**Background**

A builder of benchtop machines that place chips and dispense adhesive needs a very small servo motor, with built-in position feedback, for the moving head. Heads are changed by hand between jobs, so motors get knocked, leaned on and pulled by their cables. A failed motor is swapped whole. This is a premium product.

The maker builds small motors. It has machining, grinding, presswork, winding and electronics assembly, and the trade's usual suppliers of mouldings, castings, heat treatment, plating, magnets and bearings.

**Goals**

- 5.5 W at the shaft: 17.5 mN m continuous at 3000 rpm, 44 mN m for up to half a second, 6000 rpm top speed.
- Absolute position to 17 bits over RS-485. Turns are still counted with the supply off, on the amplifier's 3.6 V battery, at no more than 100 µA.
- 4,000 a year.

**Constraints**

- Amplifier: three phases from a 24 V DC bus, 2 A continuous and 5 A peak. Encoder supply 5 V.
- Mounting: 15 mm square face on a 3 mm aluminium plate, 150 mm square, with an 11 H7 bore. Two M2 screws come through the plate, diagonally opposite on a 16 mm circle.
- Shaft 4 h6, standing 10 mm out of the face, direct to the customer's coupling.
- Room: 17 mm wide, 23 mm high, and 65 mm behind the face, cable grips included.
- Mass up to 65 g with 300 mm cables and plugs.
- Cables end in a four-way latching power plug of 3 mm pitch and an eight-pin M8 A-coded plug.
- Loads: 8 N radial at the shaft's tip, 4 N thrust inwards, 100 N from a hand pressing down on the rear end, 20 N pull on either cable.
- Air up to 40 °C; winding within class B (130 °C).
- IP42, except at the shaft opening.

**Design reasoning**

**What the shaft asks of the winding**

17.5 mN m at 314 rad/s is 5.5 W. Bearings and iron take about 0.6 mN m, so the winding must make 18.1 mN m continuously and 44.6 at peak. A small motor behind a 3:1 reducer would need only a third of that torque, but would turn at 18,000 rpm and bring tooth play between encoder and load. I drive the shaft directly.

The rotor is an eight-pole sintered neodymium ring, 8 mm across and 12.5 long. I consider a slotless winding, which has no cogging. Its pole pitch would be 3.1 mm, and 1 mm of copper in the gap would let many field lines close before they reach the iron. Six slotted teeth keep the air gap at 0.15 mm. The slots are open, so that a needle in the bore can wind the coils in place.

Thirty sheets of 0.35 mm electrical steel make a 10.5 mm stack. With 32 turns on each tooth, two coils in series a phase, I estimate 11.4 mN m/A. That needs 1.6 A rated and 4 A peak, cold. With 24 turns it would be 8.5 mN m/A and 2.1 A, over the amplifier's limit. The back-EMF at 6000 rpm is 0.0114 × 628 / 3 = 2.4 V a phase, against 24/√6 = 9.8 V from the bus, so speed isn't the limit.

Heat is. The wire is 0.25 mm, with 0.98 m in a coil, so a phase has 2 × 0.98 × 0.0172 / 0.0491 = 0.69 ohms, or 0.70 with the boards. The loss is 3 × 1.6² × 0.70 = 5.4 W cold and about 6.7 W warm, at 33 A/mm². A stack 7 mm longer would fit the length limit and roughly halve that loss. It would also add some 9 g and use up nearly all the mass allowance, so I keep the short stack and work on the heat path.

**Getting 7 W out of a 15 mm square**

The only good heat sink is the mounting plate. The end turns are potted in alumina-filled epoxy, and the potting's nose bears on the floor of a pocket in the front shield, on about 70 mm². This floor is also the stator's axial stop. The front insulator stays 0.1 mm clear of the spigot so that the potting seats first. Heat-transfer paste fills the rest.

The housing works in parallel. Over the 10 mm from mid-stack to flange, its 28 mm² of aluminium has 1.7 K/W. Steel of the same wall would have about 7. The core closes its own magnetic circuit, so the housing can be aluminium.

Flange and housing in one piece would mean milling a square pocket about 20 mm deep with 0.5 mm corners, so with a 1 mm cutter. Instead, the housing is drawn 6063 tube, broached to 14.00. A milled 6061 front shield and rear bracket each enter it with a 13.99 spigot. These fits centre the rotor in the stator, so each spigot is cut in one clamping with its bearing seat. Two M1.6 tie screws run through the stack's corners and clamp housing and bracket to the front shield. They are 21 mm long, longer than the standard goes, and must be rolled to order.

**The shaft and its bearings**

The bearing centres are 21.6 mm apart and the tip is 10.1 mm in front of the first. With 8 N at the tip, the front bearing (4 × 8 × 3) carries 8 × 31.7 / 21.6 = 11.7 N and the rear one (3 × 8 × 3) 3.7 N. The hardened 4 mm shaft sees 81 N mm / 6.28 mm³ = 13 MPa.

The rear bearing fixes the shaft, since the encoder's gap depends on it. It is bonded in the bracket and backed by a steel retainer plate, which takes the inward thrust and screens the encoder from the stator. The front bearing floats against a wave washer.

**Reading 131,072 counts beside a stator**

A magnet and one chip on the axis would be the shortest encoder, but small chips of that kind give about 14 clean bits. I use a 9 mm glass disc, read in reflection at 3.7 mm radius. A disc 0.003 mm off centre is wrong by 0.003 / 3.7 = 0.8 mrad, or 17 counts. So the disc has 0.05 mm of play a side on its hub, is centred on the turning shaft before its adhesive is cured, and the finished encoder stores an error table.

A small magnet in the hub and a pulsed Hall latch count the turns. The latch must read two axes, to tell direction. It, the controller and the RS-485 driver aren't in the model yet. On battery the controller sleeps between samples; I expect about 50 µA.

The boards are 11.2 × 16.2 mm: the chip over the track already reaches 6.2 mm above the axis, and the fixing posts stand beyond it. That makes the encoder cover 20 mm high. I let it rise above the housing, where the lead outlet needs height anyway.

The encoder base carries posts, pillars, bosses and recesses, too much to mill from solid 4,000 times a year. It is an A380 die casting, with only its seat and holes machined. The cover, hood, insulators and board holder are moulded; laminations, plate and shield are stamped. Bearings, magnets, disc, chip, connectors and screws are bought.

**Cables**

Power leads out of the rear would carry up to 4 A past the encoder. They leave through a hood between stator and encoder, facing forward. Each is soldered into a small board whose tongue bears on the housing's end. A pull of 20 N bends the board by 20 × 1.6 = 32 N mm, or 62 MPa at the tongue, of the 345 that FR4 takes. The encoder cable leaves at the rear, with a crimped sleeve whose 6.5 mm flange can't pass the cover's 5 mm hole.

**Assembly and service**

The core is bonded, insulated, wound, soldered to its connection board and potted. Washer, rotor and housing go onto the front shield, then the stator, bracket, tie screws and rear bearing. The lead board is soldered from behind while its channel is open. Retainer plate, base and earth tag follow, then the hood, which is filled with epoxy. Hub, disc, boards and cover come last. Two screws open the encoder. Stator and leads are bonded in for good, which suits a motor that is swapped whole.

**The reckoning**

- Torque: 1.6 A gives 18.2 mN m and 4 A gives 45.6, before 0.6 of drag. A magnet at 80 °C is some 7% weaker and needs 1.7 and 4.2 A, of 2 and 5 allowed. Not shown until the field is worked out and the back-EMF tested.
- Speed and bus: 2.4 of 9.8 V, met.
- Winding temperature: I estimate 3.1 K/W to the plate and 2.6 from plate to air. With 7.4 W in all, that is 40 + 42 = 82 °C. The weaker warm magnet adds 5 K. Half a second at peak adds about 20 K. Inside 130 °C, but to be tested; without the plate the rating doesn't hold.
- Position: the chip gives 17 bits on 5 V; RS-485 isn't shown yet; accuracy after calibration to be tested, and so is the battery current (limit 100 µA).
- Width 15 of 17 mm, height 20.3 of 23 over the rubber plug, 57.4 of 65 behind the face to the end of the cable sleeve: met.
- Mass 55 of 65 g with cables and plugs: met, to be weighed.
- Mounting, shaft and plugs: 11 h7 pilot, two M2 on 16 mm, 4 h6 shaft 10 mm out, Micro-Fit 3.0, M8 A: met.
- Radial load and thrust: 11.7 N at the front and 4 + 5 (spring) at the rear, on bearings rated about 140 N static: met.
- Hand load: the housing sees 4,980 N mm / 131 mm³ = 38 MPa, of 170. If the spigots gave no help, the upper tie screw would take 100 × 53.7 / 13 = 413 N, or 325 MPa plus preload. That is high for so small a screw: soft 304 yields at 210. It must be ordered in class 70 (450 MPa) and its preload worked out. To be tested.
- Cable pull: lead board met by calculation; solder joints and crimp to be tested.
- IP42: gasket, bush, grommet, plug and epoxy close the openings other than the shaft's, but the clamped metal joints, the cover screws' heads and the housing's pin have no seal. Sealant must be added there, then tested.
- Volume: every process suits 4,000 a year. Cost: not costed.

The weak spot still open is the air gap: I estimate that the worst eccentricities add up to 0.115 of its 0.15 mm, so the fits of housing and spigots can't be relaxed, and the tolerance chain has to be worked out before release.

design.py (build123d, millimetres) builds the pieces and their assembly, and ends with product, the parts list, where each made piece names the folder of its shop programs. Its other words: bodies: what moves as one, the first standing still; joins: how the copies of a body hold; joints: a tree, each at 0 in the pose drawn; flexible: thin and springy; cables: drawn only; order: each copy with the way it comes from, and how far; show: about six seconds of the product at work; stands: false if it is held, hung or bolted down; mounted: what a wall, door or bench holds; in_place: wound, tied or threaded where it sits; carries: the load of its use; yearly: how many are made in a year; spec: the ratings, loads, sizes and flows of such a product; drives: what moves each axis; tools: tool points with their payload; tolerances: datums, sizes and fits that matter, by piece. Part 1 of 2:

FILE: design.py
"""Miniature AC servo motor: 15 mm flange, 5.5 W, 24 V, with a 17-bit absolute encoder.

Every piece is drawn as seen from behind: Z runs rearward along the shaft, Y is up.
A name that ends in _AT is a station, measured rearward from the flange face.
"""

import math

from build123d import *


# Mounting face
FLANGE = 15
FLANGE_R = 1
FLANGE_T = 0.3
AXIS_HIGH = FLANGE / 2
PILOT_D = 11  # h7
PILOT_L = 2.5
RELIEF_D, RELIEF_DEEP = 13, 0.15  # sunk into the face, so that the flange seats; as wide as the smallest end mill
OPENING_D = 6
MOUNT_PCD = 16
MOUNT_SINK_D = 2.5
MOUNT_THREAD_DEEP, MOUNT_DRILL_DEEP = 3.2, 3.85
EDGE = 0.2
LEAD_IN = 0.3

# Threads: diameter, pitch, tap drill
M14 = (1.4, 0.3, 1.1)
M16 = (1.6, 0.35, 1.25)
M2 = (2, 0.4, 1.6)
DRILL_POINT = 118
FREE_D = 1.8  # clearance for M1.6

# Housing: aluminium, which leads the stack's heat forward to the flange
HOUSING_END_AT = 21.2
HOUSING_WALL = 0.5
HOUSING_L = HOUSING_END_AT - FLANGE_T
HOUSING_BORE = FLANGE - 2 * HOUSING_WALL
SPIGOT = HOUSING_BORE - 0.01  # a push fit in the thin housing, which centres both bearings on the stator
SPIGOT_R = 0.6
FIT_PLACE = 0.01  # plus or minus, on each side of the spigots and of the housing's bore
PIN_D = 1
PIN_AT = 1.7
PIN_CLEAR_D, PIN_SINK_D = 1.1, 1.25
GLUE_HOLE_X, GLUE_HOLE_AT = -1.7, 17.5  # sunk like the pin's hole; the stator's adhesive is fed through it, and shuts it
PIN_L = 2
PIN_HOLE_DEEP = 2.1  # deep enough to drive the pin on, which frees the housing
TIE_PCD = 15.6
TIE_L = 21
TIE_THREAD_DEEP = 2.6
TIE_DRILL_DEEP = 3.3

# Bearings: MR84ZZ in front, MR83ZZ behind
BEARING_D = 8
BEARING_W = 3
BONDED_SEAT_D = BEARING_D + 0.02  # the rear outer ring is bonded in, so that a side load cannot shift the code disc
BEARING_FIT = 0.004  # the shaft's seats are ground k5, which takes bearings of clearance MC5
RING_T = 0.5
BALL_D, RACE_DEEP = 1.2, 0.2
SHIELD_SUNK = 0.15
SEAT_LIP = 0.7
WAVE_OD, WAVE_ID, WAVE_T, WAVE_HIGH = 7.8, 6.4, 0.1, 0.4  # 0.7 high when free
WAVE_AT = SEAT_LIP - PILOT_L
FRONT_BEARING_AT = WAVE_AT + WAVE_HIGH

# Stator: six open slots, for eight poles
POCKET_AT = 2.6  # the stator's stop: its potted end turns bear on this floor, and give their heat to the flange
STACK_AT = 5.2
STACK_W = HOUSING_BORE - 0.02  # stacked true on its outline, it slides into the housing and is bonded
LAMINATION_T = 0.35
LAMINATIONS = 30
STACK_L = LAMINATIONS * LAMINATION_T
STACK_END_AT = STACK_AT + STACK_L
TEETH = 6
BORE_D = 8.3
YOKE_D = 12.9
TOOTH_W = 1.3
TOOTH_R = 0.2
TOOTH_TIP_R = 0.35  # keeps the cogging low
BOND = 0.02
TAPE_T, TAPE_CUFF = 0.06, 0.3  # lines flanks and yoke; its cuffs lap onto the insulators' fingers, and their rings over its ends
INSULATOR_W, INSULATOR_T, INSULATOR_WINDOW = 13.9, 0.9, 12.5
FINGER_T = 0.8
FINGER_RISE = FINGER_T - TOOTH_W / 2  # straight, under its half round
INSULATOR_CLEAR = 0.1  # from the spigot's end, so that the potting seats first
PEG_D, PEG_L = 1.7, 1  # in the stack's two free corner holes
SPIGOT_END_AT = STACK_AT - INSULATOR_T - INSULATOR_CLEAR
POTTING_D = YOKE_D - 2 * TAPE_T
END_TURNS, POTTING_OVER = 2.55, 0.4  # room behind the stack; resin over the connection board's joints

# Tooth coil: 32 turns in six layers, each in the grooves of the last, stepped back so that 0.9 stays free between neighbours for the winding needle
WIRE_D = 0.25
WIRE_PITCH = 0.305  # over the enamel and its bonding coat, at their thickest
LAYER_PITCH = 0.26
LAYER_ENDS = (0, 12, 1, 11, 1, 10, 4)  # where the wire starts, turns back and ends, in half pitches
FIRST_LEG = 0.09  # from the tip of the insulator's finger
LEG_L = STACK_L + 2 * FINGER_RISE
TAIL_L = 3.3  # the end turns give way by 0.1 where they pass the first tail, and are drawn round
COIL_FROM = BORE_D / 2 + BOND
COIL_INNER_R = TOOTH_W / 2 + TAPE_T

# Connection board
BOARD_T = 0.8
STAR_BOARD_D = 13.6
STAR_BOARD_BORE = 5
STAR_BOARD_AT = STACK_END_AT + END_TURNS
STAND_D, STAND_PEG_D, STAND_HOLE_D = 2, 1, 1.1
PAD_PITCH = 1.5
PAD_Y, MIDDLE_PAD_Y = 5.8, 6.05  # the middle pin stands clear of a coil's tail
PAD_HOLE_D = 0.55
PHASE_PIN_D, PHASE_PIN_L = 0.4, 4

# Rotor
SHAFT_D = 4  # h6
SHAFT_OUT = 10
CENTRE_HOLE_D, CENTRE_ANGLE = 1.25, 60
CENTRE_PILOT_D, CENTRE_PILOT_DEEP = 0.6, 1.4
COLLAR_D = 4.8
JOURNAL_D = 3
SHAFT_END_AT = 32.6
MAGNET_D, MAGNET_BORE = 8, 4.1
MAGNET_OVER = 1  # past each end of the stack, where the teeth gather its flux too
MAGNET_AT, MAGNET_L = STACK_AT - MAGNET_OVER, STACK_L + 2 * MAGNET_OVER
BALANCE_D, BALANCE_L = 6.8, 1
COLLAR_AT, COLLAR_END_AT = FRONT_BEARING_AT + BEARING_W, MAGNET_AT - BALANCE_L
ROTOR_SEAT_D = MAGNET_BORE - 2 * BOND  # magnet and balance rings are bonded on it
FRONT_SEAT_D, REAR_SEAT_D = SHAFT_D + BEARING_FIT, JOURNAL_D + BEARING_FIT
HUB_SEAT_D = JOURNAL_D - 0.01  # slides into the hub

# Rear bracket and retainer plate
BAND = 14.8
BAND_R = 1.2
BRACKET_END_AT = 23.2
BRACKET_AT = 19.6
REAR_BEARING_AT = BRACKET_END_AT - BEARING_W
ABUTMENT_D = 6.4  # touches the outer ring only
CHANNEL_W, CHANNEL_Y, CHANNEL_R = 5.4, 4.9, 1.1  # takes the lead board's tongue
PLATE_T = 1.2
NOTCH_Y = 4.7
NOTCH_R = 1.3
DOWEL_X, DOWEL_Y, DOWEL_D, DOWEL_L = 5.2, 2, 2, 6  # two of them locate and clock the encoder base
DOWEL_DEEP, DOWEL_SLIP_D, DOWEL_FREE_D = 2, 2.02, 2.1  # pressed into the bracket, sliding in the base, free in the plate
REAM_STOCK, REAM_PAST = 0.2, 0.5  # the drill under a blind reamed hole

# Encoder cover
COVER_AT = 28.1
COVER_END_AT = 54
COVER_W, COVER_H, COVER_R = 15, 20, 1
COVER_Y = 2.7
COVER_EDGE_R = 0.5
COVER_WALL = 0.8
COVER_DRAFT = 0.5
TAB_L = 3.3
TABS = ((5.0, 2.3), (0.05, 2.1))  # middle, height
TAB_GAP = 0.2
TAB_R = 0.25
COVER_SCREW_X, COVER_SCREW_Y, COVER_SCREW_L = 4.2, 6.7, 20  # from the cover's middle
COVER_BOSS_AT, COVER_BOSS_FLOOR = 50, 1.2
COVER_SCREW_CLEAR = 0.4  # from the boards' corner cut-outs
COVER_WELL_W, COVER_WELL_R, COVER_WELL_OFF = 4, 0.6, 0.3
PLUG_X, PLUG_AT = 3.8, 51.3
PLUG_HEAD_D, PLUG_HEAD_T, PLUG_RIM_T = 5.4, 0.3, 0.1
PORT_D, PLUG_STEM_D, PLUG_BARB_D, PLUG_BARB_L = 2.4, 2.7, 3.2, 0.8

# Encoder base
BASE_AT = BRACKET_END_AT + PLATE_T
BASE_W = 14.8
WALL_AT = 27.4
WALL_EDGE_R = 0.5
SHOULDER_R = 0.5
TONGUE_AT, TONGUE_DROP = 26.6, 0.5
BASE_BORE_D = 7.5
LOCATOR_L, LOCATOR_PLAY = 1, 0.1
LAND_L, LAND_STEP = 1.4, 0.85  # seat of the gasket
BASE_END_AT = COVER_AT + LOCATOR_L + LAND_L
BASE_SCREW_XY = 4.3
POST_X, POST_Y, POST_PITCH, POST_D = 2.15, 9, 3.7, 3.4
POST_THREAD_DEEP, POST_DRILL_DEEP = 5.1, 5.8
REST_X, REST_Y, REST_D = 5.1, 2, 1.5
BOARD_PINS = [(-4.5, 5), (POST_X, 8.1)]  # they locate the sensor board
BOARD_PIN_D, BOARD_PIN_L, BOARD_PIN_OUT, BOARD_PIN_HOLE_D, PILLAR_D = 1, 4, 0.75, 1.05, 2.6
BOSS_D, BOSS_END_AT, BOSS_THREAD_DEEP, BOSS_DRILL_DEEP, BOSS_SINK_D = 3.2, 33.4, 3.2, 4, 2.2  # for the cover screws
HOOD_THREAD_DEEP, HOOD_DRILL_DEEP = 2.5, 3
CAST_DRAFT = 1
RIM_STOCK = 0.4  # the front wall is cast thicker, so that it fills, and milled to the cover's seat
GASKET_W, GASKET_L, GASKET_CREST_R = 1, 1.2, 0.55

# Encoder: a 9 mm glass disc read in reflection, and a magnet that counts turns
HUB_NOSE_D, HUB_NOSE_L = 4, 1.4
HUB_D = 6.4
SET_SCREW_AT, SET_SCREW_L = 31.4, 2
FLAT_Y, FLAT_L = 1.2, 2.4
DISC_AT = 34
DISC_D, DISC_BORE, DISC_T = 9, 5, 0.5
DISC_PLAY = 0.05  # a side on the hub: room to centre the track on the running shaft
TRACK_R = 3.7
TURN_MAGNET_D, TURN_MAGNET_L, MAGNET_POCKET_D = 4, 1.5, 4.1
SENSOR_W, SENSOR_T, SENSOR_GAP = 5, 0.9, 1.5
SENSOR_BOARD_AT = DISC_AT + DISC_T + SENSOR_GAP + SENSOR_T
BOARD_W, BOARD_H, BOARD_R = 11.2, 16.2, 0.8
BOARD_GAP = 4
INTERFACE_BOARD_AT = SENSOR_BOARD_AT + BOARD_T + BOARD_GAP
STACKER_PINS, STACKER_PITCH, STACKER_X, STACKER_Y = 7, 1, -1, -4.4
STACKER_PIN, STACKER_HOLE_D, STACKER_BAR, STACKER_TAIL = 0.3, 0.5, 1, 0.3
SOCKET_AT = INTERFACE_BOARD_AT + BOARD_T
SOCKET_W, SOCKET_H, SOCKET_L, MATED_L = 9, 2.9, 4.25, 6.3  # JST SH, seven ways, top entry
SOCKET_WALL, SOCKET_FLOOR, SOCKET_BLADE = 0.45, 1.2, (0.2, 0.6, 2.2)
HOLDER_WALL, HOLDER_FROM, HOLDER_TO, BOARD_SCREW_L = 1.1, -1.5, 7.4, 10
SCREEN_T, SCREEN_R, SCREEN_PLAY, SCREEN_SEAM, SCREEN_END_AT = 0.5, 0.5, 0.05, 0.3, 49.4

# Encoder cable: three screened pairs, anchored in the cover's rear wall
CABLE_D, CORE_D, CORE_RING_R = 2.6, 0.5, 0.6
GROMMET_HOLE_D, GROMMET_BORE, GROMMET_D, GROMMET_FLANGE = 5, 3, 7, 1
SLEEVE_D, SLEEVE_L, SLEEVE_FLANGE_D, SLEEVE_FLANGE_T = 3.2, 5.5, 6.5, 0.3
SLEEVE_AT = COVER_END_AT - COVER_WALL - GROMMET_FLANGE - SLEEVE_FLANGE_T
M8_PLUG = ((5, 5), (9, 12), (10, 6), (8, 5))  # IEC 61076-2-104: diameter and length of bend relief, body, nut and thread
M8_PLUG_X = 15

# Lead outlet
HOOD_W, HOOD_H, HOOD_R, HOOD_NOSE_R = 11.8, 3.5, 1.5, 0.7
HOOD_AT = 19.3
HOOD_SUNK, HOOD_PLAY = 0.3, 0.15
HOOD_SCREW_AT = 26.1
HOOD_WALL, HOOD_LIP, HOOD_BOSS_D, HOOD_HOLE_D = 0.8, 0.3, 3, 1.5
BUSH_W, BUSH_H, BUSH_R, BUSH_T = 11.4, 3.1, 1.5, 1
BUSH_L, BUSH_SQUEEZE = 1.9, 0.3
KEY_W = 1.4  # a tooth in the hood's mouth, through the bush's neck
BUSH_FOOT_R = 0.3
LEAD_X = (4.2, 1.8, -1.8, -4.2)  # U, V, W, earth
LEAD_Y = 9.1
LEAD_HOLE_D = 1.15
LEAD_D, LEAD_GRIP_D, LEAD_CORE_D = 1.1, 1, 0.5  # AWG 26
LEAD_BOARD_AT = HOUSING_END_AT
LEAD_BOARD_W, LEAD_BOARD_H, LEAD_BOARD_R, LEAD_BOARD_HOLE_D = 10, 2.6, 0.6, 0.6
LEAD_TONGUE_W, LEAD_TONGUE_Y, LEAD_TONGUE_R, LEAD_NECK_R = 4.8, 5, 1, 0.5
LEAD_STRAIGHT, LEAD_BEND_R, LEAD_LAY = 1.8, 3.5, 1.2  # how the flying leads lie
POWER_PLUG_W, POWER_PLUG_L, POWER_PITCH, SILO_W, SILO_L = 6.85, 14, 3, 2.5, 6.6  # Molex Micro-Fit 3.0, four ways
POWER_PLUG_X = 12
EARTH_X = -3.3
EARTH_THREAD_DEEP, EARTH_DRILL_DEEP = 2.8, 3.5
TAG_T, TAG_D, TAG_HOLE_D, TAG_W, TAG_L, TAG_EYE_D = 0.3, 2.7, 1.5, 1.5, 2, 0.6

# Ratings
RATED_NM, PEAK_NM, TOP_RPM = 0.0175, 0.044, 6000
RATED_A, PHASE_OHMS = 1.6, 0.7  # 11.4 mN m per ampere; 7 W of heat at rated torque, which a 150 mm square aluminium mounting plate takes away
RADIAL_N, THRUST_N, HAND_N = 8, 4, 100

LOW = (Align.CENTER, Align.CENTER, Align.MIN)
HIGH = (Align.CENTER, Align.CENTER, Align.MAX)


def diagonal(offset, way):
    """Two opposite corners: way 1 is the diagonal of the mounting holes, -1 that of the tie screws."""
    return [(way * offset, offset), (-way * offset, -offset)]


def slope(angle):
    return math.tan(math.radians(angle))


MOUNT_HOLES = diagonal(MOUNT_PCD / 2 / math.sqrt(2), 1)
TIE_XY = TIE_PCD / 2 / math.sqrt(2)
TIE_HOLES = diagonal(TIE_XY, -1)
STANDS = diagonal(TIE_XY, 1)
BASE_HOLES = diagonal(BASE_SCREW_XY, 1)
DOWELS = [(-way * DOWEL_X, way * DOWEL_Y) for way in (1, -1)]
POSTS = [(POST_X + way * POST_PITCH / 2, POST_Y) for way in (1, -1)]
COVER_HOLES = [(way * COVER_SCREW_X, COVER_Y - way * COVER_SCREW_Y) for way in (1, -1)]
COVER_WELLS = [(way * (COVER_SCREW_X + COVER_WELL_OFF), COVER_Y - way * (COVER_SCREW_Y + COVER_WELL_OFF)) for way in (1, -1)]
STACKER_HOLES = [(STACKER_X + (k - (STACKER_PINS - 1) / 2) * STACKER_PITCH, STACKER_Y) for k in range(STACKER_PINS)]
PHASE_PADS = [(PAD_PITCH, PAD_Y), (0, MIDDLE_PAD_Y), (-PAD_PITCH, PAD_Y)]
# Where the coil's straight legs lie, across the tooth and along it, in the order of winding: the layers run out and back in turn, half a pitch from leg to leg.
LAYERS = [[FIRST_LEG + place * WIRE_PITCH / 2 for place in range(min(ends), max(ends) + 1)] for ends in zip(LAYER_ENDS, LAYER_ENDS[1:])]
LAYER_LEGS = [(COIL_INNER_R + WIRE_PITCH / 2 + layer * LAYER_PITCH, along) for layer, places in enumerate(LAYERS) for along in places[::(-1) ** layer]]
COIL_LEGS = [(across if k % 2 else -across, along) for k, (across, along) in enumerate(LAYER_LEGS)]
COIL_TAILS = [COIL_LEGS[0], COIL_LEGS[-1]]
ROOM_W, ROOM_H, ROOM_R = COVER_W - 2 * COVER_WALL, COVER_H - 2 * COVER_WALL, 0.5
LAND_W, LAND_H = ROOM_W - 2 * LAND_STEP, ROOM_H - 2 * LAND_STEP
SCREEN_L = SCREEN_END_AT - BASE_END_AT
SCREEN_IN = round((SCREEN_END_AT - COVER_AT) * slope(COVER_DRAFT) + SCREEN_PLAY, 2)
SCREEN_W, SCREEN_H = ROOM_W - 2 * SCREEN_IN, ROOM_H - 2 * SCREEN_IN
PLUG_Y = COVER_Y + COVER_H / 2 - (PLUG_AT - COVER_AT) * slope(COVER_DRAFT)
HOOD_L = WALL_AT + HOOD_SUNK - HOOD_AT
DOWEL_AT = BRACKET_END_AT - DOWEL_DEEP
DOWEL_SLIP_DEEP = DOWEL_AT + DOWEL_L - BASE_AT + EDGE
LEAD_PADS = [(x, LEAD_Y) for x in LEAD_X]
POWER_PLUG_AT = HOOD_AT - BUSH_T - LEAD_STRAIGHT
M8_PLUG_AT, M8_PLUG_R = SLEEVE_AT + SLEEVE_L + 1.5, max(M8_PLUG)[0] / 2


def turned(points):
    """A solid of revolution about Z through points (radius, z)."""
    with BuildPart(mode=Mode.PRIVATE) as solid:
        with BuildSketch(Plane.XZ):
            Polygon(*points, align=None)
        revolve(axis=Axis.Z)
    return solid.part


def drilled(d, deep):
    """A blind hole from z = 0 downward, with the drill's point."""
    return turned([(0, 0), (0, -deep - d / 2 / slope(DRILL_POINT / 2)), (d / 2, -deep), (d / 2, 0)])


def tapped(thread, thread_deep, drill_deep):
    """A blind tapped hole from z = 0 downward."""
    d, _, core = thread
    return turned([(0, 0), (0, -drill_deep - core / 2 / slope(DRILL_POINT / 2)), (core / 2, -drill_deep), (core / 2, -thread_deep), (d / 2, -thread_deep), (d / 2, 0)])


def reamed(d, deep, stock=REAM_STOCK):
    """A blind reamed hole from z = 0 downward, over its deeper drilling."""
    core = (d - stock) / 2
    return turned([(0, 0), (0, -deep - REAM_PAST - core / slope(DRILL_POINT / 2)), (core, -deep - REAM_PAST), (core, -deep), (d / 2, -deep), (d / 2, 0)])


def from_above(x, y, z):
    """The place of a hole or screw that goes down into a top face."""
    return Pos(x, y, z) * Rot(-90, 0, 0)


def arch(width, height, radius, lean=0):
    """An outline that stands on y = 0, with round upper corners and sides that lean in."""
    with BuildSketch(mode=Mode.PRIVATE) as outline:
        top = width / 2 - height * slope(lean)
        Polygon((-width / 2, 0), (width / 2, 0), (top, height), (-top, height), align=None)
        fillet(outline.vertices().group_by(Axis.Y)[-1], radius)
    return outline.sketch


def make_front_shield():
    with BuildPart() as shield:
        with BuildSketch():
            RectangleRounded(FLANGE, FLANGE, FLANGE_R)
        extrude(amount=FLANGE_T)
        with BuildSketch(Plane.XY.offset(FLANGE_T)):  # spigot in the housing
            RectangleRounded(SPIGOT, SPIGOT, SPIGOT_R)
        extrude(amount=SPIGOT_END_AT - FLANGE_T)
        chamfer(shield.edges().group_by(Axis.Z)[-1], LEAD_IN)
        Cylinder(PILOT_D / 2, PILOT_L, align=HIGH)
        chamfer(shield.edges().sort_by(Axis.Z)[0], EDGE)
        with BuildSketch():
            Circle(RELIEF_D / 2)
            Circle(PILOT_D / 2, mode=Mode.SUBTRACT)
        extrude(amount=RELIEF_DEEP, mode=Mode.SUBTRACT)
        seat = BEARING_D / 2  # H7 bearing seat and the pocket for the end turns
        add(turned([(0, -PILOT_L), (OPENING_D / 2, -PILOT_L), (OPENING_D / 2, WAVE_AT), (seat, WAVE_AT), (seat, POCKET_AT - LEAD_IN), (seat + LEAD_IN, POCKET_AT),
                    (YOKE_D / 2, POCKET_AT), (YOKE_D / 2, SPIGOT_END_AT), (0, SPIGOT_END_AT)]), mode=Mode.SUBTRACT)
        with Locations(*[Pos(x, y) * Rot(180, 0, 0) for x, y in MOUNT_HOLES]):  # 2 x M2 on a 16 mm circle, drilled with a flat bottom
            Cylinder(M2[0] / 2, MOUNT_THREAD_DEEP, align=HIGH, mode=Mode.SUBTRACT)
            Cylinder(M2[2] / 2, MOUNT_DRILL_DEEP, align=HIGH, mode=Mode.SUBTRACT)
            Cone(0, MOUNT_SINK_D / 2, MOUNT_SINK_D / 2, align=HIGH, mode=Mode.SUBTRACT)
        with Locations(*[(x, y, SPIGOT_END_AT) for x, y in TIE_HOLES]):
            add(tapped(M16, TIE_THREAD_DEEP, TIE_DRILL_DEEP), mode=Mode.SUBTRACT)
        with Locations(from_above(0, SPIGOT / 2, PIN_AT)):
            add(drilled(PIN_D, PIN_HOLE_DEEP), mode=Mode.SUBTRACT)
    return shield.part


def make_housing():
    with BuildPart() as housing:
        with BuildSketch():
            outline = RectangleRounded(FLANGE, FLANGE, FLANGE_R)
            offset(outline, -HOUSING_WALL, mode=Mode.SUBTRACT)
        extrude(amount=HOUSING_L)
        chamfer(housing.faces().sort_by(Axis.Z)[-1].inner_wires()[0].edges(), EDGE)  # leads the stator in
        with Locations(from_above(0, FLANGE / 2, PIN_AT - FLANGE_T), from_above(GLUE_HOLE_X, FLANGE / 2, GLUE_HOLE_AT - FLANGE_T)):
            CounterSinkHole(PIN_CLEAR_D / 2, PIN_SINK_D / 2, 2 * HOUSING_WALL, 90)
    return housing.part


def stator_window():
    """The bore and the six slots between straight teeth"""
    with BuildSketch(mode=Mode.PRIVATE) as window:
        Circle(YOKE_D / 2)
        with PolarLocations(0, TEETH // 2, angular_range=180):
            Rectangle(STACK_W, TOOTH_W, mode=Mode.SUBTRACT)
        Circle(BORE_D / 2)
        fillet([v for v in window.vertices() if abs(v.Y) > BOND and math.hypot(v.X, v.Y) > YOKE_D / 2 - BOND], TOOTH_R)
        fillet([v for v in window.vertices() if abs(v.Y) > BOND and math.hypot(v.X, v.Y) < BORE_D / 2 + BOND], TOOTH_TIP_R)
    return window.sketch


def make_lamination():
    with BuildPart() as lamination:
        with BuildSketch():
            RectangleRounded(STACK_W, STACK_W, SPIGOT_R)
            add(stator_window(), mode=Mode.SUBTRACT)
            with PolarLocations(TIE_PCD / 2, 4, 45):
                Circle(FREE_D / 2, mode=Mode.SUBTRACT)
        extrude(amount=LAMINATION_T)
    return lamination.part


def insulator_window():
    with BuildSketch(mode=Mode.PRIVATE) as window:
        Circle(POTTING_D / 2)
        Rectangle(INSULATOR_WINDOW, INSULATOR_WINDOW, mode=Mode.INTERSECT)
    return window.sketch


def end_insulator(way):
    """Lies on an end of the stack: a ring on the yoke, a half-round finger on each tooth, and two pegs below on the diagonal way"""
    with BuildPart(mode=Mode.PRIVATE) as insulator:
        with BuildSketch():
            RectangleRounded(INSULATOR_W, INSULATOR_W, SPIGOT_R)
            add(insulator_window(), mode=Mode.SUBTRACT)
            with Locations(*diagonal(TIE_XY, -way)):
                Circle(FREE_D / 2, mode=Mode.SUBTRACT)
        extrude(amount=INSULATOR_T)
        for k in range(TEETH):
            with BuildSketch(Plane.YZ.rotated((0, 0, k * 360 / TEETH)).offset(COIL_FROM)):
                SlotCenterToCenter(2 * FINGER_RISE, TOOTH_W, rotation=90)
                split(bisect_by=Plane.XZ, keep=Keep.BOTTOM)
            extrude(amount=YOKE_D / 2 + EDGE - COIL_FROM)
        with Locations(*diagonal(TIE_XY, way)):
            Cone((PEG_D - EDGE) / 2, PEG_D / 2, PEG_L, align=HIGH)
    return insulator.part


def make_tooth_insulator():  # at the front
    with BuildPart() as insulator:
        add(end_insulator(-1))
    return insulator.part


def make_rear_insulator():  # with two stands that seat and locate the connection board
    with BuildPart() as insulator:
        add(end_insulator(1))
        with BuildSketch(Plane.XY.offset(INSULATOR_T)):
            with Locations(*STANDS):
                Circle(STAND_D / 2)
        extrude(amount=END_TURNS - INSULATOR_T, taper=CAST_DRAFT)
        with BuildSketch(Plane.XY.offset(END_TURNS)):
            with Locations(*STANDS):
                Circle(STAND_PEG_D / 2)
        extrude(amount=BOARD_T, taper=3 * CAST_DRAFT)
    return insulator.part


def slot_outline(lining):
    """One slot about X, inside a lining of that thickness."""
    half = 180 / TEETH
    apex = (TOOTH_W / 2 + lining) / math.sin(math.radians(half))
    with BuildSketch(mode=Mode.PRIVATE) as slot:
        Polygon((apex, 0), (apex + YOKE_D, -YOKE_D * slope(half)), (apex + YOKE_D, YOKE_D * slope(half)), align=None)
        Circle(YOKE_D / 2 - lining, mode=Mode.INTERSECT)
        fillet([v for v in slot.vertices() if abs(v.Y) > BOND], TOOTH_R - lining)
        Circle(BORE_D / 2, mode=Mode.SUBTRACT)
    return slot.sketch


def make_slot_tape():  # cut to the stack's measured length, and creased to line a whole slot
    with BuildPart() as tape:
        with BuildSketch(Plane.XY.offset(-TAPE_CUFF)):
            add(slot_outline(0))
            add(slot_outline(TAPE_T), mode=Mode.SUBTRACT)
            Circle(INSULATOR_WINDOW / 2, mode=Mode.INTERSECT)
        extrude(amount=STACK_L + 2 * TAPE_CUFF)
        with BuildSketch():
            add(slot_outline(0))
            add(slot_outline(TAPE_T), mode=Mode.SUBTRACT)
        extrude(amount=STACK_L)
    return tape.part


def make_coil():
    """Wound about Z, which runs outward along the tooth. Both tails point to -X, the connection board"""
    half = LEG_L / 2
    with BuildPart() as coil:
        with BuildLine() as wire:
            tail = Line((-half - TAIL_L, *COIL_TAILS[0]), (-half, *COIL_TAILS[0]))
            for k, (leg, following) in enumerate(zip(COIL_LEGS, COIL_LEGS[1:])):
                way = (-1) ** k
                Line((-way * half, *leg), (way * half, *leg))
                TangentArc((way * half, *leg), (way * half, *following), tangent=(way, 0, 0))
            Line((half, *COIL_TAILS[1]), (-half - TAIL_L, *COIL_TAILS[1]))
        with BuildSketch(Plane(tail @ 0, z_dir=(1, 0, 0))):
            Circle(WIRE_D / 2)
        sweep(path=wire.wire(), clean=False)
    return coil.part


def star_board_outline():
    """Round, with a square corner over each stand"""
    with BuildSketch(mode=Mode.PRIVATE) as outline:
        Circle(STAR_BOARD_D / 2)
        with Locations(*diagonal(STAR_BOARD_D / 4, 1)):
            Rectangle(STAR_BOARD_D / 2, STAR_BOARD_D / 2)
        fillet([v for v in outline.vertices() if abs(v.X * v.Y) > BOND], SPIGOT_R)
    return outline.sketch


def make_potting():
    """Filled epoxy of 1.2 W/(m K), cast in a mould round a mandrel, to one length whatever the stack's. Its nose fills the shield's pocket, and leads the coils' heat into it. It covers every joint"""
    board, nose = STACK_L + END_TURNS, STACK_AT - POCKET_AT
    with BuildPart(mode=Mode.PRIVATE) as winding:
        for radius, start, length in [(TOOTH_W / 2, BORE_D / 2 - TOOTH_R, YOKE_D / 2),
                                      *((COIL_INNER_R + WIRE_PITCH + layer * LAYER_PITCH, COIL_FROM + places[0] - WIRE_PITCH / 2, places[-1] - places[0] + WIRE_PITCH) for layer, places in enumerate(LAYERS))]:
            with BuildSketch(Plane.YZ.offset(start)):
                with Locations((0, STACK_L / 2)):
                    SlotCenterToCenter(LEG_L, 2 * radius, rotation=90)
            extrude(amount=length)
        with BuildSketch(Plane.XY.offset(STACK_L + FINGER_RISE)):
            with Locations(*[(COIL_FROM + along, across) for across, along in COIL_TAILS]):
                Circle(WIRE_PITCH / 2 + BOND)
        extrude(amount=TAIL_L)
    with BuildPart() as potting:
        with BuildSketch():
            with PolarLocations(0, TEETH, 180 / TEETH):
                add(slot_outline(TAPE_T))
        extrude(amount=STACK_L)
        with BuildSketch(Plane.XY.offset(-INSULATOR_T), Plane.XY.offset(STACK_L)):
            add(insulator_window())
        extrude(amount=INSULATOR_T)
        with Locations((0, 0, -nose)):
            Cylinder(POTTING_D / 2, nose - INSULATOR_T, align=LOW)
        with BuildSketch(Plane.XY.offset(STACK_L + INSULATOR_T)):
            RectangleRounded(INSULATOR_W, INSULATOR_W, SPIGOT_R)
            with Locations(*TIE_HOLES):
                Circle(FREE_D / 2, mode=Mode.SUBTRACT)
        extrude(amount=END_TURNS + BOARD_T + POTTING_OVER - INSULATOR_T)
        Hole(STAR_BOARD_BORE / 2)
        with Locations((0, 0, board)):
            Cylinder(BORE_D / 2, board + nose, align=HIGH, mode=Mode.SUBTRACT)
            with Locations(*STANDS):
                Cylinder(STAND_D / 2, END_TURNS, align=HIGH, mode=Mode.SUBTRACT)
            with Locations(*PHASE_PADS):
                Cylinder(PHASE_PIN_D / 2, PHASE_PIN_L, align=LOW, mode=Mode.SUBTRACT)
        with BuildSketch(Plane.XY.offset(board)):
            add(star_board_outline())
        extrude(amount=BOARD_T, mode=Mode.SUBTRACT)
        with PolarLocations(0, TEETH):
            add(winding.part, mode=Mode.SUBTRACT)
    return potting.part


def make_connection_board():
    with BuildPart() as board:
        extrude(star_board_outline(), amount=BOARD_T)
        Hole(STAR_BOARD_BORE / 2)
        with PolarLocations(0, TEETH), Locations(*[(COIL_FROM + along, across) for across, along in COIL_TAILS]):
            Hole(PAD_HOLE_D / 2)
        with Locations(*PHASE_PADS):
            Hole(PAD_HOLE_D / 2)
        with Locations(*STANDS):
            Hole(STAND_HOLE_D / 2)
    return board.part


def make_phase_pin():
    with BuildPart() as pin:
        Cylinder(PHASE_PIN_D / 2, PHASE_PIN_L, align=LOW)
        chamfer(pin.edges().filter_by(GeomType.CIRCLE), EDGE / 2)
    return pin.part


def make_shaft():
    front, front_seat, collar, seat, journal, end = (d / 2 for d in (SHAFT_D, FRONT_SEAT_D, COLLAR_D, ROTOR_SEAT_D, REAR_SEAT_D, HUB_SEAT_D))
    centre, centre_deep = CENTRE_HOLE_D / 2, CENTRE_HOLE_D / 2 / slope(CENTRE_ANGLE / 2)
    with BuildPart() as shaft:
        with BuildSketch(Plane.XZ):
            Polygon((0, centre_deep - SHAFT_OUT), (centre, -SHAFT_OUT), (front - EDGE, -SHAFT_OUT), (front, EDGE - SHAFT_OUT),
                    (front, FRONT_BEARING_AT), (front_seat, FRONT_BEARING_AT), (front_seat, COLLAR_AT), (collar, COLLAR_AT), (collar, COLLAR_END_AT), (seat, COLLAR_END_AT),
                    (seat, REAR_BEARING_AT - EDGE), (seat - EDGE, REAR_BEARING_AT), (journal, REAR_BEARING_AT), (journal, BRACKET_END_AT), (end, BRACKET_END_AT),
                    (end, SHAFT_END_AT - LEAD_IN), (end - LEAD_IN, SHAFT_END_AT), (centre, SHAFT_END_AT), (0, SHAFT_END_AT - centre_deep), align=None)
        revolve(axis=Axis.Z)
        with Locations(Pos(0, 0, -SHAFT_OUT) * Rot(180, 0, 0)):
            add(drilled(CENTRE_PILOT_D, CENTRE_PILOT_DEEP), mode=Mode.SUBTRACT)
        with Locations((0, FLAT_Y, SHAFT_END_AT)):  # flat for the hub's set screw
            Box(JOURNAL_D, JOURNAL_D, FLAT_L, align=(Align.CENTER, Align.MIN, Align.MAX), mode=Mode.SUBTRACT)
    return shaft.part


def make_rotor_magnet():
    with BuildPart() as magnet:
        Cylinder(MAGNET_D / 2, MAGNET_L, align=LOW)
        Hole(MAGNET_BORE / 2)
        chamfer(magnet.edges().filter_by(GeomType.CIRCLE), EDGE)
    return magnet.part


def make_balance_ring():
    with BuildPart() as ring:
        Cylinder(BALANCE_D / 2, BALANCE_L, align=LOW)
        Hole(MAGNET_BORE / 2)
        chamfer(ring.edges().filter_by(GeomType.CIRCLE).group_by(Axis.Z)[-1], EDGE)
    return ring.part


def inner_ring(bore):
    with BuildPart() as ring:
        Cylinder(bore / 2 + RING_T, BEARING_W, align=LOW)
        Hole(bore / 2)
        chamfer(ring.edges().filter_by(GeomType.CIRCLE).group_by(SortBy.RADIUS)[0], EDGE / 2)
        with Locations((0, 0, BEARING_W / 2)):
            Torus(bore / 2 + RING_T - RACE_DEEP + BALL_D / 2, BALL_D / 2 + BOND, mode=Mode.SUBTRACT)
    return ring.part


def outer_ring(bore):
    """With both shields and the row of balls."""
    with BuildPart() as ring:
        Cylinder(BEARING_D / 2, BEARING_W, align=LOW)
        chamfer(ring.edges().filter_by(GeomType.CIRCLE), SHIELD_SUNK)
        with Locations(Rot(180, 0, 0), Pos(0, 0, BEARING_W)):
            Cylinder(BEARING_D / 2 - RING_T, SHIELD_SUNK, align=HIGH, mode=Mode.SUBTRACT)
        Hole(bore / 2 + RING_T + 2 * BOND)
        with Locations((0, 0, BEARING_W / 2)):
            Torus(bore / 2 + RING_T - RACE_DEEP + BALL_D / 2, BALL_D / 2)
    return ring.part


def make_front_inner_ring():
    return inner_ring(SHAFT_D)


def make_front_outer_ring():
    return outer_ring(SHAFT_D)


def make_rear_inner_ring():
    return inner_ring(JOURNAL_D)


def make_rear_outer_ring():
    return outer_ring(JOURNAL_D)


def make_wave_washer():  # three waves, at its working height
    wave = (WAVE_HIGH - WAVE_T) / 2
    angles = [math.radians(a) for a in range(0, 360, 10)]
    rims = [Edge.make_spline([(d / 2 * math.cos(a), d / 2 * math.sin(a), wave + wave * math.cos(3 * a)) for a in angles], periodic=True) for d in (WAVE_ID, WAVE_OD)]
    with BuildPart() as washer:
        extrude(Face.make_surface_from_curves(*rims), amount=WAVE_T, dir=(0, 0, 1))
    return washer.part


def make_rear_bracket():
    spigot_l, length = HOUSING_END_AT - BRACKET_AT, BRACKET_END_AT - BRACKET_AT
    with BuildPart() as bracket:
        with BuildSketch():  # spigot in the housing
            RectangleRounded(SPIGOT, SPIGOT, SPIGOT_R)
        extrude(amount=spigot_l)
        chamfer(bracket.edges().group_by(Axis.Z)[0], LEAD_IN)
        with BuildSketch(Plane.XY.offset(spigot_l)):
            RectangleRounded(BAND, BAND, BAND_R)
        extrude(amount=length - spigot_l)
        seat, floor = BONDED_SEAT_D / 2, length - BEARING_W  # bearing seat
        add(turned([(0, 0), (ABUTMENT_D / 2, 0), (ABUTMENT_D / 2, floor), (seat, floor), (seat, length - LEAD_IN), (seat + LEAD_IN, length), (0, length)]), mode=Mode.SUBTRACT)
        with BuildSketch():
            with Locations((0, CHANNEL_Y)):
                RectangleRounded(CHANNEL_W, CHANNEL_W, CHANNEL_R, align=(Align.CENTER, Align.MIN))
        extrude(amount=length, mode=Mode.SUBTRACT)
        with Locations(*TIE_HOLES):
            Hole(FREE_D / 2)
        with Locations(*BASE_HOLES):
            Hole(M16[0] / 2)
        with Locations(*[(x, y, length) for x, y in DOWELS]):
            add(reamed(DOWEL_D, DOWEL_DEEP), mode=Mode.SUBTRACT)
    return bracket.part


def make_retainer_plate():
    """Shuts the rear bearing in, which the wave washer presses against it, and screens the encoder from the stator's field."""
    edge = BAND / 2
    reach = math.hypot(edge - TIE_XY, TIE_XY - NOTCH_Y)
    fall = math.degrees(math.asin(NOTCH_R / reach) - math.atan2(TIE_XY - NOTCH_Y, edge - TIE_XY))
    side = TIE_XY - NOTCH_R
    with BuildPart() as plate:
        with BuildSketch() as outline:
            RectangleRounded(BAND, BAND, BAND_R)
            for way in (1, -1):  # room for the tie screws' heads
                corners = [(-edge, NOTCH_Y), (-side, NOTCH_Y - (edge - side) * slope(fall)), (-side, edge), (-edge, edge)]
                Polygon(*[(way * x, way * y) for x, y in corners], align=None, mode=Mode.SUBTRACT)
            fillet([v for v in outline.vertices() if abs(abs(v.X) - side) < BOND and abs(v.Y) < NOTCH_Y], NOTCH_R)
            Circle(ABUTMENT_D / 2, mode=Mode.SUBTRACT)
            with Locations(*BASE_HOLES):
                Circle(FREE_D / 2, mode=Mode.SUBTRACT)
            with Locations(*DOWELS):
                Circle(DOWEL_FREE_D / 2, mode=Mode.SUBTRACT)
        extrude(amount=PLATE_T)
    return plate.part


def shoulder_blend(way):
    """Rounds an upper corner of the base's low part into its front wall, beside the hood."""
    wall, inner, outer = WALL_AT - BASE_AT, BAND_R - 2 * BOND, BAND_R + SHOULDER_R
    with BuildPart(mode=Mode.PRIVATE) as blend:
        with BuildSketch(Plane.XZ):
            with BuildLine():
                Polyline((inner, wall - SHOULDER_R), (0, wall - SHOULDER_R), (0, wall + WALL_EDGE_R), (outer, wall + WALL_EDGE_R), (outer, wall + BOND))
                RadiusArc((outer, wall + BOND), (inner, wall - SHOULDER_R), -SHOULDER_R - 2 * BOND)
            make_face()
        revolve(axis=Axis.Z)
        with BuildSketch(Plane.XY.offset(wall + WALL_EDGE_R)):
            with Locations((way * (inner - EDGE / 2) / 2, EDGE / 2)):
                Rectangle(inner + EDGE / 2, 2 * outer, align=(Align.CENTER, Align.MIN))
        extrude(amount=-2 * (SHOULDER_R + WALL_EDGE_R), mode=Mode.INTERSECT)
    return blend.part


def make_encoder_base(machined=True):
    wall, rim, end, top = WALL_AT - BASE_AT, COVER_AT - BASE_AT, BASE_END_AT - BASE_AT, SENSOR_BOARD_AT - BASE_AT
    bottom, ledge = COVER_Y - COVER_H / 2, TABS[0][0] + TABS[0][1] / 2 + TAB_GAP
    recess = ROOM_W / 2 - LOCATOR_PLAY
    with BuildPart() as base:
        with BuildSketch(Plane.XY.offset(rim)):  # front wall of the tall part
            with Locations((0, COVER_Y)):
                RectangleRounded(COVER_W, COVER_H, COVER_R)
        extrude(amount=wall - rim)
        fillet(base.edges().group_by(Axis.Z)[0], WALL_EDGE_R)
        if not machined:
            extrude(base.faces().sort_by(Axis.Z)[-1], amount=RIM_STOCK, taper=3 * CAST_DRAFT)
        split(bisect_by=Plane.XZ.offset(-ledge), keep=Keep.BOTTOM)
        with BuildSketch(Plane.XY.offset(rim)):
            with Locations((0, bottom)):
                RectangleRounded(BASE_W, FLANGE / 2 - bottom, BAND_R, align=(Align.CENTER, Align.MIN))
        extrude(amount=-rim, taper=CAST_DRAFT / 2)
        for way in (1, -1):
            with Locations((way * (BASE_W / 2 - BAND_R), FLANGE / 2 - BAND_R)):
                add(shoulder_blend(way))
            with BuildSketch():  # recesses for the cover's tabs
                for middle, height in TABS:
                    with Locations((way * (recess + COVER_WALL), middle)):
                        Rectangle(2 * COVER_WALL, height + 2 * TAB_GAP)
            extrude(amount=rim, mode=Mode.SUBTRACT)
            with BuildSketch(Plane.XZ.offset(-TABS[1][0])):  # ramp on the tongue between them
                Polygon((way * BASE_W / 2, TONGUE_AT - BASE_AT), (way * BASE_W / 2, rim), (way * (BASE_W / 2 - TONGUE_DROP), rim), align=None)
            extrude(amount=TABS[1][0] - TABS[0][0], mode=Mode.SUBTRACT)
        with BuildSketch(Plane.XY.offset(rim)):  # locates the cover
            with Locations((0, COVER_Y)):
                RectangleRounded(2 * recess, ROOM_H - 2 * LOCATOR_PLAY, ROOM_R)
        extrude(amount=LOCATOR_L, taper=3 * CAST_DRAFT)
        with BuildSketch(Plane.XY.offset(rim + LOCATOR_L)):
            with Locations((0, COVER_Y)):
                RectangleRounded(LAND_W, LAND_H, ROOM_R)
        extrude(amount=LAND_L, taper=CAST_DRAFT)
        with BuildSketch(Plane.XY.offset(end)):  # post, pillars and rests for the sensor board
            with Locations((POST_X, POST_Y)):
                SlotCenterToCenter(POST_PITCH, POST_D)
            with Locations(*BOARD_PINS):
                Circle(PILLAR_D / 2)
            with Locations((REST_X, REST_Y), (-REST_X, -REST_Y)):
                Circle(REST_D / 2)
        extrude(amount=top - end, taper=CAST_DRAFT)
        with BuildSketch(Plane.XY.offset(end)):  # bosses for the cover screws
            with Locations(*COVER_HOLES):
                Circle(BOSS_D / 2)
        extrude(amount=BOSS_END_AT - BASE_END_AT, taper=CAST_DRAFT)
        with BuildSketch(Plane.XY.offset(wall)):  # notch for the hood's rear end
            with Locations((0, FLANGE / 2)):
                add(arch(HOOD_W + TAB_GAP, HOOD_H + TAB_GAP / 2, HOOD_R))
        extrude(amount=HOOD_SUNK + HOOD_PLAY, mode=Mode.SUBTRACT)
        Cone(BASE_BORE_D / 2, BASE_BORE_D / 2 + end * slope(2 * CAST_DRAFT), end, align=LOW, mode=Mode.SUBTRACT)
        if machined:
            with Locations(*BASE_HOLES):
                Hole(FREE_D / 2)
            with Locations(*[Pos(x, y) * Rot(180, 0, 0) for x, y in DOWELS]):
                add(reamed(DOWEL_SLIP_D, DOWEL_SLIP_DEEP, DOWEL_SLIP_D - DOWEL_D + REAM_STOCK), mode=Mode.SUBTRACT)
                Cone(0, DOWEL_SLIP_D / 2 + EDGE / 2, DOWEL_SLIP_D / 2 + EDGE / 2, align=HIGH, mode=Mode.SUBTRACT)
            with Locations(*[(x, y, top) for x, y in BOARD_PINS]):
                add(reamed(BOARD_PIN_D, BOARD_PIN_L - BOARD_PIN_OUT, REAM_STOCK / 2), mode=Mode.SUBTRACT)
            with Locations(*[(x, y, top) for x, y in POSTS]):
                add(tapped(M16, POST_THREAD_DEEP, POST_DRILL_DEEP), mode=Mode.SUBTRACT)
            with Locations(from_above(0, FLANGE / 2, HOOD_SCREW_AT - BASE_AT)):
                add(tapped(M14, HOOD_THREAD_DEEP, HOOD_DRILL_DEEP), mode=Mode.SUBTRACT)
            with Locations(*[(x, y, BOSS_END_AT - BASE_AT) for x, y in COVER_HOLES]):
                add(tapped(M16, BOSS_THREAD_DEEP, BOSS_DRILL_DEEP), mode=Mode.SUBTRACT)
                Cone(0, BOSS_SINK_D / 2, BOSS_SINK_D / 2, align=HIGH, mode=Mode.SUBTRACT)
            with Locations(from_above(EARTH_X, FLANGE / 2, HOOD_SCREW_AT - BASE_AT)):
                add(tapped(M14, EARTH_THREAD_DEEP, EARTH_DRILL_DEEP), mode=Mode.SUBTRACT)
    return base.part


def make_hub():
    seat = DISC_AT - BRACKET_END_AT
    length, bore, pocket = seat + DISC_T, JOURNAL_D / 2, MAGNET_POCKET_D / 2
    with BuildPart() as hub:
        with BuildSketch(Plane.XZ):
            Polygon((bore, EDGE), (bore + EDGE, 0), (HUB_NOSE_D / 2, 0), (HUB_NOSE_D / 2, HUB_NOSE_L), (HUB_D / 2 - LEAD_IN, HUB_NOSE_L), (HUB_D / 2, HUB_NOSE_L + LEAD_IN),
                    (HUB_D / 2, seat), (DISC_BORE / 2 - DISC_PLAY, seat), (DISC_BORE / 2 - DISC_PLAY, length), (pocket, length), (pocket, length - TURN_MAGNET_L), (bore, length - TURN_MAGNET_L), align=None)
        revolve(axis=Axis.Z)
        with Locations(from_above(0, HUB_D / 2, SET_SCREW_AT - BRACKET_END_AT)):
            Cylinder(M16[0] / 2, HUB_D / 2, align=HIGH, mode=Mode.SUBTRACT)
    return hub.part


def make_code_disc():
    with BuildPart() as disc:
        Cylinder(DISC_D / 2, DISC_T, align=LOW)
        Hole(DISC_BORE / 2)
    return disc.part


def make_turn_magnet():
    with BuildPart() as magnet:
        Cylinder(TURN_MAGNET_D / 2, TURN_MAGNET_L, align=LOW)
        chamfer(magnet.edges().filter_by(GeomType.CIRCLE), EDGE / 2)
    return magnet.part

def encoder_board(pins=()):
    """Two corners are cut away, so that the cover screws pass clear of the board and cannot stray toward the disc."""
    radius = M16[0] / 2 + COVER_SCREW_CLEAR
    with BuildPart() as board:
        with BuildSketch() as outline:
            with Locations((0, COVER_Y)):
                Rectangle(BOARD_W, BOARD_H)
            for way, (x, y) in zip((1, -1), COVER_HOLES):
                with Locations((x + way * radius, y - way * radius)):
                    RectangleRounded(4 * radius, 4 * radius, radius, mode=Mode.SUBTRACT)
            fillet([v for v in outline.vertices() if abs(v.X) > BOARD_W / 2 - BOND or abs(v.Y - COVER_Y) > BOARD_H / 2 - BOND], BOARD_R)
            with Locations(*POSTS):
                Circle(FREE_D / 2, mode=Mode.SUBTRACT)
            with Locations(*STACKER_HOLES):
                Circle(STACKER_HOLE_D / 2, mode=Mode.SUBTRACT)
            if pins:
                with Locations(*pins):
                    Circle(BOARD_PIN_HOLE_D / 2, mode=Mode.SUBTRACT)
        extrude(amount=BOARD_T)
    return board.part


def make_sensor_board():
    return encoder_board(BOARD_PINS)


def make_interface_board():
    return encoder_board()


def make_optical_sensor():
    with BuildPart() as chip:
        Box(SENSOR_W, SENSOR_W, SENSOR_T, align=HIGH)
        chamfer(chip.edges().group_by(Axis.Z)[0], EDGE)
    return chip.part


def make_stacker():
    with BuildPart() as stacker:
        with Locations((0, 0, 0), (0, 0, BOARD_GAP - STACKER_BAR)):
            Box(STACKER_PINS * STACKER_PITCH, STACKER_PITCH, STACKER_BAR, align=LOW)
        with Locations((0, 0, BOARD_GAP / 2)), GridLocations(STACKER_PITCH, 0, STACKER_PINS, 1):
            Box(STACKER_PIN, STACKER_PIN, BOARD_GAP + 2 * (BOARD_T + STACKER_TAIL))
    return stacker.part


def socket_blades():
    """They stand off centre, which keys the plug."""
    with BuildPart(mode=Mode.PRIVATE) as blades:
        with Locations((0, SOCKET_WALL, SOCKET_FLOOR)), GridLocations(STACKER_PITCH, 0, STACKER_PINS, 1):
            Box(*SOCKET_BLADE, align=LOW)
    return blades.part


def make_encoder_socket():
    with BuildPart() as socket:
        Box(SOCKET_W, SOCKET_H, SOCKET_L, align=LOW)
        with Locations((0, 0, SOCKET_FLOOR)):
            Box(SOCKET_W - 2 * SOCKET_WALL, SOCKET_H - 2 * SOCKET_WALL, SOCKET_L, align=LOW, mode=Mode.SUBTRACT)
        add(socket_blades())
    return socket.part


def make_board_plug():
    with BuildPart() as plug:
        with Locations((0, 0, SOCKET_FLOOR)):
            Box(SOCKET_W - 2 * SOCKET_WALL, SOCKET_H - 2 * SOCKET_WALL, SOCKET_L - SOCKET_FLOOR, align=LOW)
        with Locations((0, 0, SOCKET_L)):
            Box(SOCKET_W, SOCKET_H, MATED_L - SOCKET_L, align=LOW)
        add(socket_blades(), mode=Mode.SUBTRACT)
    return plug.part


def make_grommet():  # its bore is drawn free, 0.1 into the sleeve
    with BuildPart() as grommet:
        with Locations((0, 0, 0), (0, 0, -COVER_WALL - GROMMET_FLANGE)):
            Cylinder(GROMMET_D / 2, GROMMET_FLANGE, align=LOW)
        fillet(grommet.edges().filter_by(GeomType.CIRCLE), LEAD_IN)
        Cylinder(GROMMET_HOLE_D / 2, COVER_WALL, align=HIGH)
        Hole(GROMMET_BORE / 2)
    return grommet.part


def make_cable_sleeve():
    """Crimped on the encoder cable inside the grommet. Its flange is wider than the cover's hole, so that a pull ends at the cover and never reaches the boards"""
    with BuildPart() as sleeve:
        Cylinder(SLEEVE_FLANGE_D / 2, SLEEVE_FLANGE_T, align=LOW)
        Cylinder(SLEEVE_D / 2, SLEEVE_L, align=LOW)
        chamfer(sleeve.edges().sort_by(Axis.Z)[-1], EDGE / 2)
        Hole(CABLE_D / 2)
    return sleeve.part


def make_encoder_plug():  # M8, A-coded: seven pins round an eighth, and a key in the gap between them
    mouth_d, pin_d, pin_circle, key = 5.6, 0.6, 3.6, 1
    with BuildPart() as plug:
        end = 0
        for d, length in M8_PLUG:
            with Locations((0, 0, end)):
                Cylinder(d / 2, length, align=LOW)
            end += length
        chamfer(plug.edges().sort_by(Axis.Z)[-1], LEAD_IN)
        with BuildSketch(Plane.XY.offset(end)):
            Circle(mouth_d / 2)
            Circle(pin_d / 2, mode=Mode.SUBTRACT)
            with PolarLocations(pin_circle / 2, 7, 45, 315):
                Circle(pin_d / 2, mode=Mode.SUBTRACT)
            with Locations((mouth_d / 2, 0)):
                Rectangle(key, key, mode=Mode.SUBTRACT)
        extrude(amount=-length, mode=Mode.SUBTRACT)
    return plug.part


def make_board_holder():
    """Stands between the boards, over the base's post and rests"""
    side = (BOARD_W - HOLDER_WALL) / 2
    corners = [(-side, HOLDER_FROM), (-side, HOLDER_TO), (side, HOLDER_TO), (side, HOLDER_FROM)]
    with BuildPart() as holder:
        for start, end in zip(corners, corners[1:]):
            with BuildSketch():
                SlotCenterPoint((Vector(start) + Vector(end)) / 2, end, HOLDER_WALL)
            extrude(amount=BOARD_GAP, taper=COVER_DRAFT)
        with BuildSketch():
            with Locations((POST_X, POST_Y)):
                SlotCenterToCenter(POST_PITCH, POST_D)
        extrude(amount=BOARD_GAP, taper=COVER_DRAFT)
        with Locations(*POSTS):
            Cone(FREE_D / 2 + BOARD_GAP * slope(COVER_DRAFT), FREE_D / 2, BOARD_GAP, align=LOW, mode=Mode.SUBTRACT)
    return holder.part


def make_magnetic_shield():
    with BuildPart() as screen:
        with BuildSketch():
            outline = RectangleRounded(SCREEN_W, SCREEN_H, SCREEN_R + SCREEN_T)
            offset(outline, -SCREEN_T, mode=Mode.SUBTRACT)
            with Locations((0, -SCREEN_H / 2)):
                Rectangle(SCREEN_SEAM, 4 * SCREEN_T, mode=Mode.SUBTRACT)
        extrude(amount=SCREEN_L)
    return screen.part


def make_gasket():  # its round crest is drawn free, 0.15 into the cover's wall, and is greased
    with BuildPart() as gasket:
        with BuildSketch():
            RectangleRounded(LAND_W + 2 * GASKET_W, LAND_H + 2 * GASKET_W, ROOM_R + LEAD_IN / 2)
        extrude(amount=GASKET_L)
        fillet(gasket.edges().filter_by(Axis.Z, reverse=True), GASKET_CREST_R)
        with BuildSketch():
            RectangleRounded(LAND_W, LAND_H, ROOM_R)
        extrude(amount=GASKET_L, mode=Mode.SUBTRACT)
    return gasket.part


def cover_room():
    """The cover's inside, with a boss for a screw in two opposite corners"""
    deep, boss = COVER_END_AT - COVER_AT - COVER_WALL, COVER_BOSS_AT - COVER_AT
    with BuildPart(mode=Mode.PRIVATE) as room:
        with BuildSketch():
            with Locations((0, COVER_Y)):
                RectangleRounded(ROOM_W, ROOM_H, ROOM_R)
        extrude(amount=deep, taper=COVER_DRAFT)
        fillet(room.edges().group_by(Axis.Z)[-1], EDGE)
        with BuildSketch(Plane.XY.offset(deep)):
            for way, (x, y) in zip((1, -1), COVER_WELLS):
                with Locations((x + way * COVER_WALL, y - way * COVER_WALL)):
                    RectangleRounded(COVER_WELL_W + 4 * COVER_WALL, COVER_WELL_W + 4 * COVER_WALL, COVER_WELL_R + COVER_WALL)
        extrude(amount=boss - deep, taper=CAST_DRAFT, mode=Mode.SUBTRACT)
    return room.part


def make_cover():
    length = COVER_END_AT - COVER_AT
    well = COVER_END_AT - COVER_BOSS_AT - COVER_BOSS_FLOOR
    with BuildPart() as cover:
        with BuildSketch():
            with Locations((0, COVER_Y)):
                RectangleRounded(COVER_W, COVER_H, COVER_R)
        extrude(amount=length, taper=COVER_DRAFT)
        fillet(cover.edges().group_by(Axis.Z)[-1], COVER_EDGE_R)
        add(cover_room(), mode=Mode.SUBTRACT)
        with BuildSketch():
            for middle, height in TABS:
                with Locations((0, middle)), GridLocations(COVER_W - COVER_WALL, 0, 2, 1):
                    Rectangle(COVER_WALL, height)
        extrude(amount=-TAB_L, taper=COVER_DRAFT)
        fillet(cover.edges().group_by(Axis.Z)[0], TAB_R)
        with BuildSketch(Plane.XY.offset(length)):  # screw wells, which core the bosses
            with Locations(*COVER_WELLS):
                RectangleRounded(COVER_WELL_W, COVER_WELL_W, COVER_WELL_R)
        extrude(amount=-well, taper=CAST_DRAFT, mode=Mode.SUBTRACT)
        with Locations(*[(x, y, length) for x, y in COVER_HOLES]):
            Cylinder(FREE_D / 2, well + COVER_BOSS_FLOOR, align=HIGH, mode=Mode.SUBTRACT)
        with Locations((0, COVER_Y, length)):  # for the encoder cable's grommet
            Cylinder(GROMMET_HOLE_D / 2, COVER_WALL, align=HIGH, mode=Mode.SUBTRACT)
        with Locations(from_above(PLUG_X, PLUG_Y, PLUG_AT - COVER_AT)):  # port under the round plug: it vents the cover as it goes over its gasket
            Hole(PORT_D / 2, 2 * COVER_WALL)
    return cover.part


def make_plug():  # its stem is drawn free, 0.15 into the cover
    head, stem, barb = PLUG_HEAD_D / 2, PLUG_STEM_D / 2, PLUG_BARB_D / 2
    with BuildPart() as plug:
        with BuildSketch(Plane.XZ):
            with BuildLine():
                Polyline((head, PLUG_RIM_T), (head, 0), (stem, 0), (stem, -COVER_WALL), (barb, -COVER_WALL), (stem - EDGE, -COVER_WALL - PLUG_BARB_L), (0, -COVER_WALL - PLUG_BARB_L), (0, PLUG_HEAD_T))
                TangentArc((0, PLUG_HEAD_T), (head, PLUG_RIM_T), tangent=(1, 0))
            make_face()
        revolve(axis=Axis.Z)
    return plug.part


def hood_room():
    """The hood's inside, open below and behind"""
    width, height = HOOD_W - 2 * HOOD_WALL, HOOD_H - HOOD_WALL
    with BuildPart(mode=Mode.PRIVATE) as room:
        with BuildSketch():  # mouth, with a lip and a tooth that hold the bush
            add(arch(width, height - HOOD_LIP, HOOD_R - HOOD_WALL, CAST_DRAFT))
            Trapezoid(KEY_W, height, 90 + CAST_DRAFT, align=(Align.CENTER, Align.MIN), mode=Mode.SUBTRACT)
        extrude(amount=HOOD_WALL)
        with BuildSketch(Plane.XY.offset(HOOD_WALL)):
            add(arch(width, height, HOOD_R - HOOD_WALL, CAST_DRAFT))
        extrude(amount=HOOD_L - HOOD_WALL)
        with Locations(from_above(0, 0, HOOD_SCREW_AT - HOOD_AT)):
            Cone(HOOD_BOSS_D / 2, HOOD_BOSS_D / 2 + height * slope(CAST_DRAFT), height, align=LOW, mode=Mode.SUBTRACT)
    return room.part


def make_hood():
    with BuildPart() as hood:
        with BuildSketch():
            add(arch(HOOD_W, HOOD_H, HOOD_R, CAST_DRAFT))
        extrude(amount=HOOD_L)
        fillet([e for e in hood.edges().group_by(Axis.Z)[0] if e.center().Y > BOND], HOOD_NOSE_R)
        add(hood_room(), mode=Mode.SUBTRACT)
        with Locations(from_above(0, 0, HOOD_SCREW_AT - HOOD_AT)):
            Hole(HOOD_HOLE_D / 2)
    return hood.part


def make_bush():
    """50 Shore. It grips and guides the flying leads, and carries none of their pull."""
    width, height = HOOD_W - 2 * HOOD_WALL + BUSH_SQUEEZE, HOOD_H - HOOD_WALL + BUSH_SQUEEZE
    with BuildPart() as bush:
        with BuildSketch() as face:
            add(arch(BUSH_W, BUSH_H, BUSH_R))
            fillet(face.vertices().group_by(Axis.Y)[0], BUSH_FOOT_R)
        extrude(amount=-BUSH_T)
        fillet(bush.edges().group_by(Axis.Z)[0], EDGE)
        with BuildSketch():  # neck and bead, drawn free, 0.3 into the hood's roof and 0.15 into each side
            add(arch(width, height - HOOD_LIP, HOOD_R - HOOD_WALL))
            Rectangle(KEY_W, 2 * height, mode=Mode.SUBTRACT)
        extrude(amount=HOOD_WALL)
        with BuildSketch(Plane.XY.offset(HOOD_WALL)):
            add(arch(width, height, HOOD_R - HOOD_WALL))
        extrude(amount=BUSH_L - HOOD_WALL)
        with Locations(*[(x, y - FLANGE / 2) for x, y in LEAD_PADS]):
            Hole(LEAD_GRIP_D / 2)
            Cylinder(LEAD_HOLE_D / 2, BUSH_T, align=HIGH, mode=Mode.SUBTRACT)
    return bush.part


def lead_board_outline():
    """A head in the hood, and a tongue in the bracket's channel"""
    with BuildSketch(mode=Mode.PRIVATE) as outline:
        with Locations((0, FLANGE / 2)):
            Rectangle(LEAD_BOARD_W, LEAD_BOARD_H, align=(Align.CENTER, Align.MIN))
            Rectangle(LEAD_TONGUE_W, FLANGE / 2 - LEAD_TONGUE_Y, align=(Align.CENTER, Align.MAX))
        fillet([v for v in outline.vertices() if abs(v.X) > LEAD_TONGUE_W], LEAD_BOARD_R)
        fillet([v for v in outline.vertices().group_by(Axis.Y)[1] if abs(v.X) < LEAD_TONGUE_W / 2 + BOND], LEAD_NECK_R)
        fillet(outline.vertices().group_by(Axis.Y)[0], LEAD_TONGUE_R)
    return outline.sketch
